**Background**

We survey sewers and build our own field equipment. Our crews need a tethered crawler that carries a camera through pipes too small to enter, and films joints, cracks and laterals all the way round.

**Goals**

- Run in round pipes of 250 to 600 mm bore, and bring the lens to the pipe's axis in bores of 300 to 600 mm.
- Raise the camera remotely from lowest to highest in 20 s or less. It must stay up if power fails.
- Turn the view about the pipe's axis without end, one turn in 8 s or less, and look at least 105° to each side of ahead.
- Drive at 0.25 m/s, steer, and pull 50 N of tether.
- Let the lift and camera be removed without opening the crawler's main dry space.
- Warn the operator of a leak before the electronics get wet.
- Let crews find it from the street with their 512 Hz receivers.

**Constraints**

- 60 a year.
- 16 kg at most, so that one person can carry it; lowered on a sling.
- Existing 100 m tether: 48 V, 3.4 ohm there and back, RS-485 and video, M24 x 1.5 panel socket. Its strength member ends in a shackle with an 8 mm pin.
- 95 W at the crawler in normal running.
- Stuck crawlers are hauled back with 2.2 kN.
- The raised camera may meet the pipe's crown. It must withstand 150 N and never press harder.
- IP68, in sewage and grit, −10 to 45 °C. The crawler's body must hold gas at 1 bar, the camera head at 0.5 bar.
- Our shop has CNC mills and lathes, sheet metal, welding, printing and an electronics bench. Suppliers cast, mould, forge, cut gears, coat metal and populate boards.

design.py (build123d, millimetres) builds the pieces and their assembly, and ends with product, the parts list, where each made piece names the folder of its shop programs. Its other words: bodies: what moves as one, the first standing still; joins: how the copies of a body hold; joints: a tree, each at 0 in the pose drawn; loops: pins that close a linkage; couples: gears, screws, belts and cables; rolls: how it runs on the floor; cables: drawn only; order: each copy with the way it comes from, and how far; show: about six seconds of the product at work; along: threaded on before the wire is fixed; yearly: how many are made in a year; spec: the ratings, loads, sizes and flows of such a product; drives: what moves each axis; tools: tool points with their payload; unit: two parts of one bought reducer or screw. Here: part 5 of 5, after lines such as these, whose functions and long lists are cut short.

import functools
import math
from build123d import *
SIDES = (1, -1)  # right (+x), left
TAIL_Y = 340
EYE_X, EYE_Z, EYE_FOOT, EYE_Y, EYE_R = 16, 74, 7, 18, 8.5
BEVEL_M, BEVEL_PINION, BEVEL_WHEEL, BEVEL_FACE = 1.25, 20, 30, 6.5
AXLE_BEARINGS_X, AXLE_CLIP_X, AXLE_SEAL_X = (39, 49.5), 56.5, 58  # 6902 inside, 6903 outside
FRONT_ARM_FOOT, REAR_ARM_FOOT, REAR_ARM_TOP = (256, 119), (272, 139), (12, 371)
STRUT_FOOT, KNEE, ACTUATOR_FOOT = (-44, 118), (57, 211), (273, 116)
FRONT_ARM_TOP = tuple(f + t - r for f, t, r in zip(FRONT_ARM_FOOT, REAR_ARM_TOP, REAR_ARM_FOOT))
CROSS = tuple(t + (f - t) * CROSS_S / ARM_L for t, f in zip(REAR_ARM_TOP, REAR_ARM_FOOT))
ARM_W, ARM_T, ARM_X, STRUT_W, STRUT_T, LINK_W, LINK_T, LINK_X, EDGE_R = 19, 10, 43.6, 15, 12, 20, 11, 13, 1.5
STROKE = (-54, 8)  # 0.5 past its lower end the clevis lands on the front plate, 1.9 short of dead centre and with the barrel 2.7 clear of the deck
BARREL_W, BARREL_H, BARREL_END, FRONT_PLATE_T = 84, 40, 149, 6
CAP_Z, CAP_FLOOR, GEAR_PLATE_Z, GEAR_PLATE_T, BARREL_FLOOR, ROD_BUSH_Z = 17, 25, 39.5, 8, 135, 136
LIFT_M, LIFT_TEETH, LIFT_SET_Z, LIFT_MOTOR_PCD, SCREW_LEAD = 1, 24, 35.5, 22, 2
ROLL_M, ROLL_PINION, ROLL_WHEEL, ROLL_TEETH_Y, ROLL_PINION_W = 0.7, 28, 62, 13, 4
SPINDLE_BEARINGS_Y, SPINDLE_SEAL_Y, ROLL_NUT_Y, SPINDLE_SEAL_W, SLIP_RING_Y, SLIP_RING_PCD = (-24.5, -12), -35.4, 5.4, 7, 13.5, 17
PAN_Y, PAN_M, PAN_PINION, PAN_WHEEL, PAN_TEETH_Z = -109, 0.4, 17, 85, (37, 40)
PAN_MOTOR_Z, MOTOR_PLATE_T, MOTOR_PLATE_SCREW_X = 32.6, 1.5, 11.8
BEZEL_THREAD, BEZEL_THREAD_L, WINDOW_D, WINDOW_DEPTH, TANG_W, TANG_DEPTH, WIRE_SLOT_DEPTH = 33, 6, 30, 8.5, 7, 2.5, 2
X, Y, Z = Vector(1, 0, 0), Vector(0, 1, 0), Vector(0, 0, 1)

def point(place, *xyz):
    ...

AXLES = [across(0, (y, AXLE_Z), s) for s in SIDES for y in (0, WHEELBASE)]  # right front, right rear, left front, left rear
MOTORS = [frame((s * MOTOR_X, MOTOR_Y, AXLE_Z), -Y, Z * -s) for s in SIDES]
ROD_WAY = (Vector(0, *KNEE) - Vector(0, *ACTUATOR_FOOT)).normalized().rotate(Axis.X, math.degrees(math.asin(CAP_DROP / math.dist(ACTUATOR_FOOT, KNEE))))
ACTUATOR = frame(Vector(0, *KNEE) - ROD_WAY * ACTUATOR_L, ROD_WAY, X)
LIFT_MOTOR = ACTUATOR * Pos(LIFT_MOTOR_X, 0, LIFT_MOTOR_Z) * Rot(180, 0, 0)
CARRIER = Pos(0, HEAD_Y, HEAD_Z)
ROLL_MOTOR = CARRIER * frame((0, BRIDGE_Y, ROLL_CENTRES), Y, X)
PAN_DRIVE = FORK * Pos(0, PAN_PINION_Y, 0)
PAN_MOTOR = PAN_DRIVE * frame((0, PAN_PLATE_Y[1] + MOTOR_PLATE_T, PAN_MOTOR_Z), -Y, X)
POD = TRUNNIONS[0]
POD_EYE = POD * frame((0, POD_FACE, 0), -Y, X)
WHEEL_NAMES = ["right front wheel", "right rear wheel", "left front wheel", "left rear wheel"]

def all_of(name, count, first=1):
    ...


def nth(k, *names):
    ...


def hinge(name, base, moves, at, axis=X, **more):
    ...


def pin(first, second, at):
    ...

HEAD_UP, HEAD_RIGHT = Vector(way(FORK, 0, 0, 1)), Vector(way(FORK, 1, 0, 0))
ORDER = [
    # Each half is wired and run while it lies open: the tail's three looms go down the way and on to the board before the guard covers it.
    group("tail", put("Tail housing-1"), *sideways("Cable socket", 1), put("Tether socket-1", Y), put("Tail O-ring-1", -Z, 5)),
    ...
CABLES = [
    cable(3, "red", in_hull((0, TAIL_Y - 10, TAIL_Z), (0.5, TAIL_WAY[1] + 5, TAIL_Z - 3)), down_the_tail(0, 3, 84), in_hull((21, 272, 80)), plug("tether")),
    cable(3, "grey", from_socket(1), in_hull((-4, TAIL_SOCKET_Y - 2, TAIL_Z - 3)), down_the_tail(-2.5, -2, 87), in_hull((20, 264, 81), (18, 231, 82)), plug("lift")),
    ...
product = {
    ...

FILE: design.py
    # The lift's pivots have no stops of their own: their ranges are what the rod's stroke gives them
    "joints": [
        *[hinge(name, "hull", name, point(place, 0, 0, AXLE_BEARINGS_X[1])) for name, place in zip(WHEEL_NAMES, AXLES)],
        *[hinge(f"{side} motor", "hull", f"{side} motor shaft", point(place, 0, 0, 0), Y) for side, place in zip(("right", "left"), MOTORS)],
        hinge("actuator foot", "hull", "actuator", (0, *ACTUATOR_FOOT), range=[-1, 19]),
        {"name": "lift", "type": "slide", "on": "actuator", "moves": "rod", "at": point(ACTUATOR, 0, 0, BARREL_END), "axis": list(ROD_WAY), "range": list(STROKE)},
        hinge("lead screw", "actuator", "lead screw", point(ACTUATOR, 0, 0, GEAR_PLATE_Z), ROD_WAY),
        hinge("lift motor", "actuator", "lift motor shaft", point(LIFT_MOTOR, 0, 0, 0), ROD_WAY),
        hinge("strut", "hull", "strut", (0, *STRUT_FOOT), range=[-36, 4]),
        hinge("knee", "strut", "upper links", (0, *KNEE)),
        hinge("rear arms", "hull", "rear arms", (0, *REAR_ARM_FOOT), range=[-2, 35.7]),
        *[hinge(f"{side} front arm", "hull", f"{side} front arm", (s * ARM_X, *FRONT_ARM_FOOT), range=[-2, 35.7]) for side, s in zip(("right", "left"), SIDES)],
        hinge("carrier", "rear arms", "carrier", (0, *REAR_ARM_TOP), range=[-35.7, 2]),
        hinge("rotation", "carrier", "fork", point(CARRIER, 0, SPINDLE_BEARINGS_Y[0], 0), Y),
        hinge("rotation motor", "carrier", "rotation motor shaft", point(ROLL_MOTOR, 0, 0, 0), Y),
        hinge("pan", "fork", "pod", point(POD, 0, 0, 0), HEAD_UP, range=[-120, 120]),
        hinge("pan pinion", "fork", "pan pinion", point(PAN_DRIVE, 0, 0, PAN_MOTOR_Z), HEAD_UP),
        hinge("pan motor", "fork", "pan motor shaft", point(PAN_MOTOR, 0, 0, 0), Y),
    ],
    "loops": [pin("rod", "upper links", KNEE), pin("upper links", "rear arms", CROSS),
              *[{**pin(f"{side} front arm", "carrier", FRONT_ARM_TOP), "at": [s * ARM_X, *FRONT_ARM_TOP]} for side, s in zip(("right", "left"), SIDES)]],
    "couples": [
        *[{"follows": f"{side} motor", "drive": f"{side} front wheel", "ratio": -s * BEVEL_WHEEL / BEVEL_PINION, "between": nth(k, "Bevel pinion", "Bevel wheel")}
          for k, side, s in zip((1, 2), ("right", "left"), SIDES)],
        *[{"follows": f"{side} rear wheel", "drive": f"{side} front wheel", "between": [f"Sprocket-{2 * k}", f"Sprocket-{2 * k - 1}"], "belt": f"Chain-{k}"} for k, side in ((1, "right"), (2, "left"))],
        {"follows": "lead screw", "drive": "lift", "ratio": -360 / SCREW_LEAD, "between": nth(1, "Lead screw", "Lead nut"), "unit": True},
        {"follows": "lift motor", "drive": "lead screw", "ratio": -1, "between": nth(1, "Lift gear", "Screw gear")},
        {"follows": "rotation motor", "drive": "rotation", "ratio": -ROLL_WHEEL / ROLL_PINION, "between": nth(1, "Rotation pinion", "Rotation wheel")},
        {"follows": "pan pinion", "drive": "pan", "ratio": -PAN_WHEEL / PAN_PINION, "between": nth(1, "Pan pinion", "Pan wheel")},
        {"follows": "pan motor", "drive": "pan pinion", "ratio": 1, "between": all_of("Mitre gear", 2)},
    ],
    "drives": [
        *[{"joint": f"{side} front wheel", "by": nth(k, "Drive motor", "Drive motor shaft"), "rated": 4.2, "peak": 8, "speed": 240} for k, side in ((1, "right"), (2, "left"))],  # a side's two wheels share it
        {"joint": "lift", "by": nth(1, "Lift motor", "Lift motor shaft"), "rated": 800, "peak": 1200, "speed": 3.7},
        {"joint": "rotation", "by": nth(1, "Rotation motor", "Rotation motor shaft"), "rated": 0.6, "peak": 0.65, "speed": 50},  # the clutch slips before the motor's 0.95
        {"joint": "pan", "by": nth(1, "Pan motor", "Pan motor shaft"), "rated": 0.27, "peak": 0.4, "speed": 36},  # the clutch's 225 N hold 0.47 at a friction of 0.15
    ],
    "tools": [{"on": "Window-1", "at": point(POD_EYE, 0, 0, 3 - WINDOW_DEPTH), "payload_kg": 0}],
    "rolls": {"along": [0, -1, 0], "wheels": [[name, f"Tyre-{k}"] for k, name in enumerate(WHEEL_NAMES, 1)]},
    "cables": CABLES,
    "order": ORDER,
    "show": [{"move": {"lift": STROKE[0]}, "seconds": 1.4}, {"light": True, "seconds": 0.3}, {"move": {"roll": 250}, "seconds": 1.4}, {"move": {"lift": 0}, "seconds": 1.4},
             {"move": {"pan": 90}, "seconds": 0.8}, {"move": {"rotation": 360}, "seconds": 1.8}, {"move": {"pan": -60}, "seconds": 0.9}],
    "spec": {"grams": 12500,
             "volts": 48, "watts": 95, "ip": 68, "use": "vehicle, outdoor, wet", "celsius": [-10, 45],
             "loads": [{"on": "Towing eye-1", "newtons": 2200, "way": [0, 1, 0], "at": [0, TAIL_Y + EYE_Y + 4, EYE_Z]},
                       {"on": "Fork-1", "newtons": 150, "way": [0, 0, -1]}, {"in": "Right hull-1", "bar": 1}, {"in": "Carrier-1", "bar": 0.5}]},
}
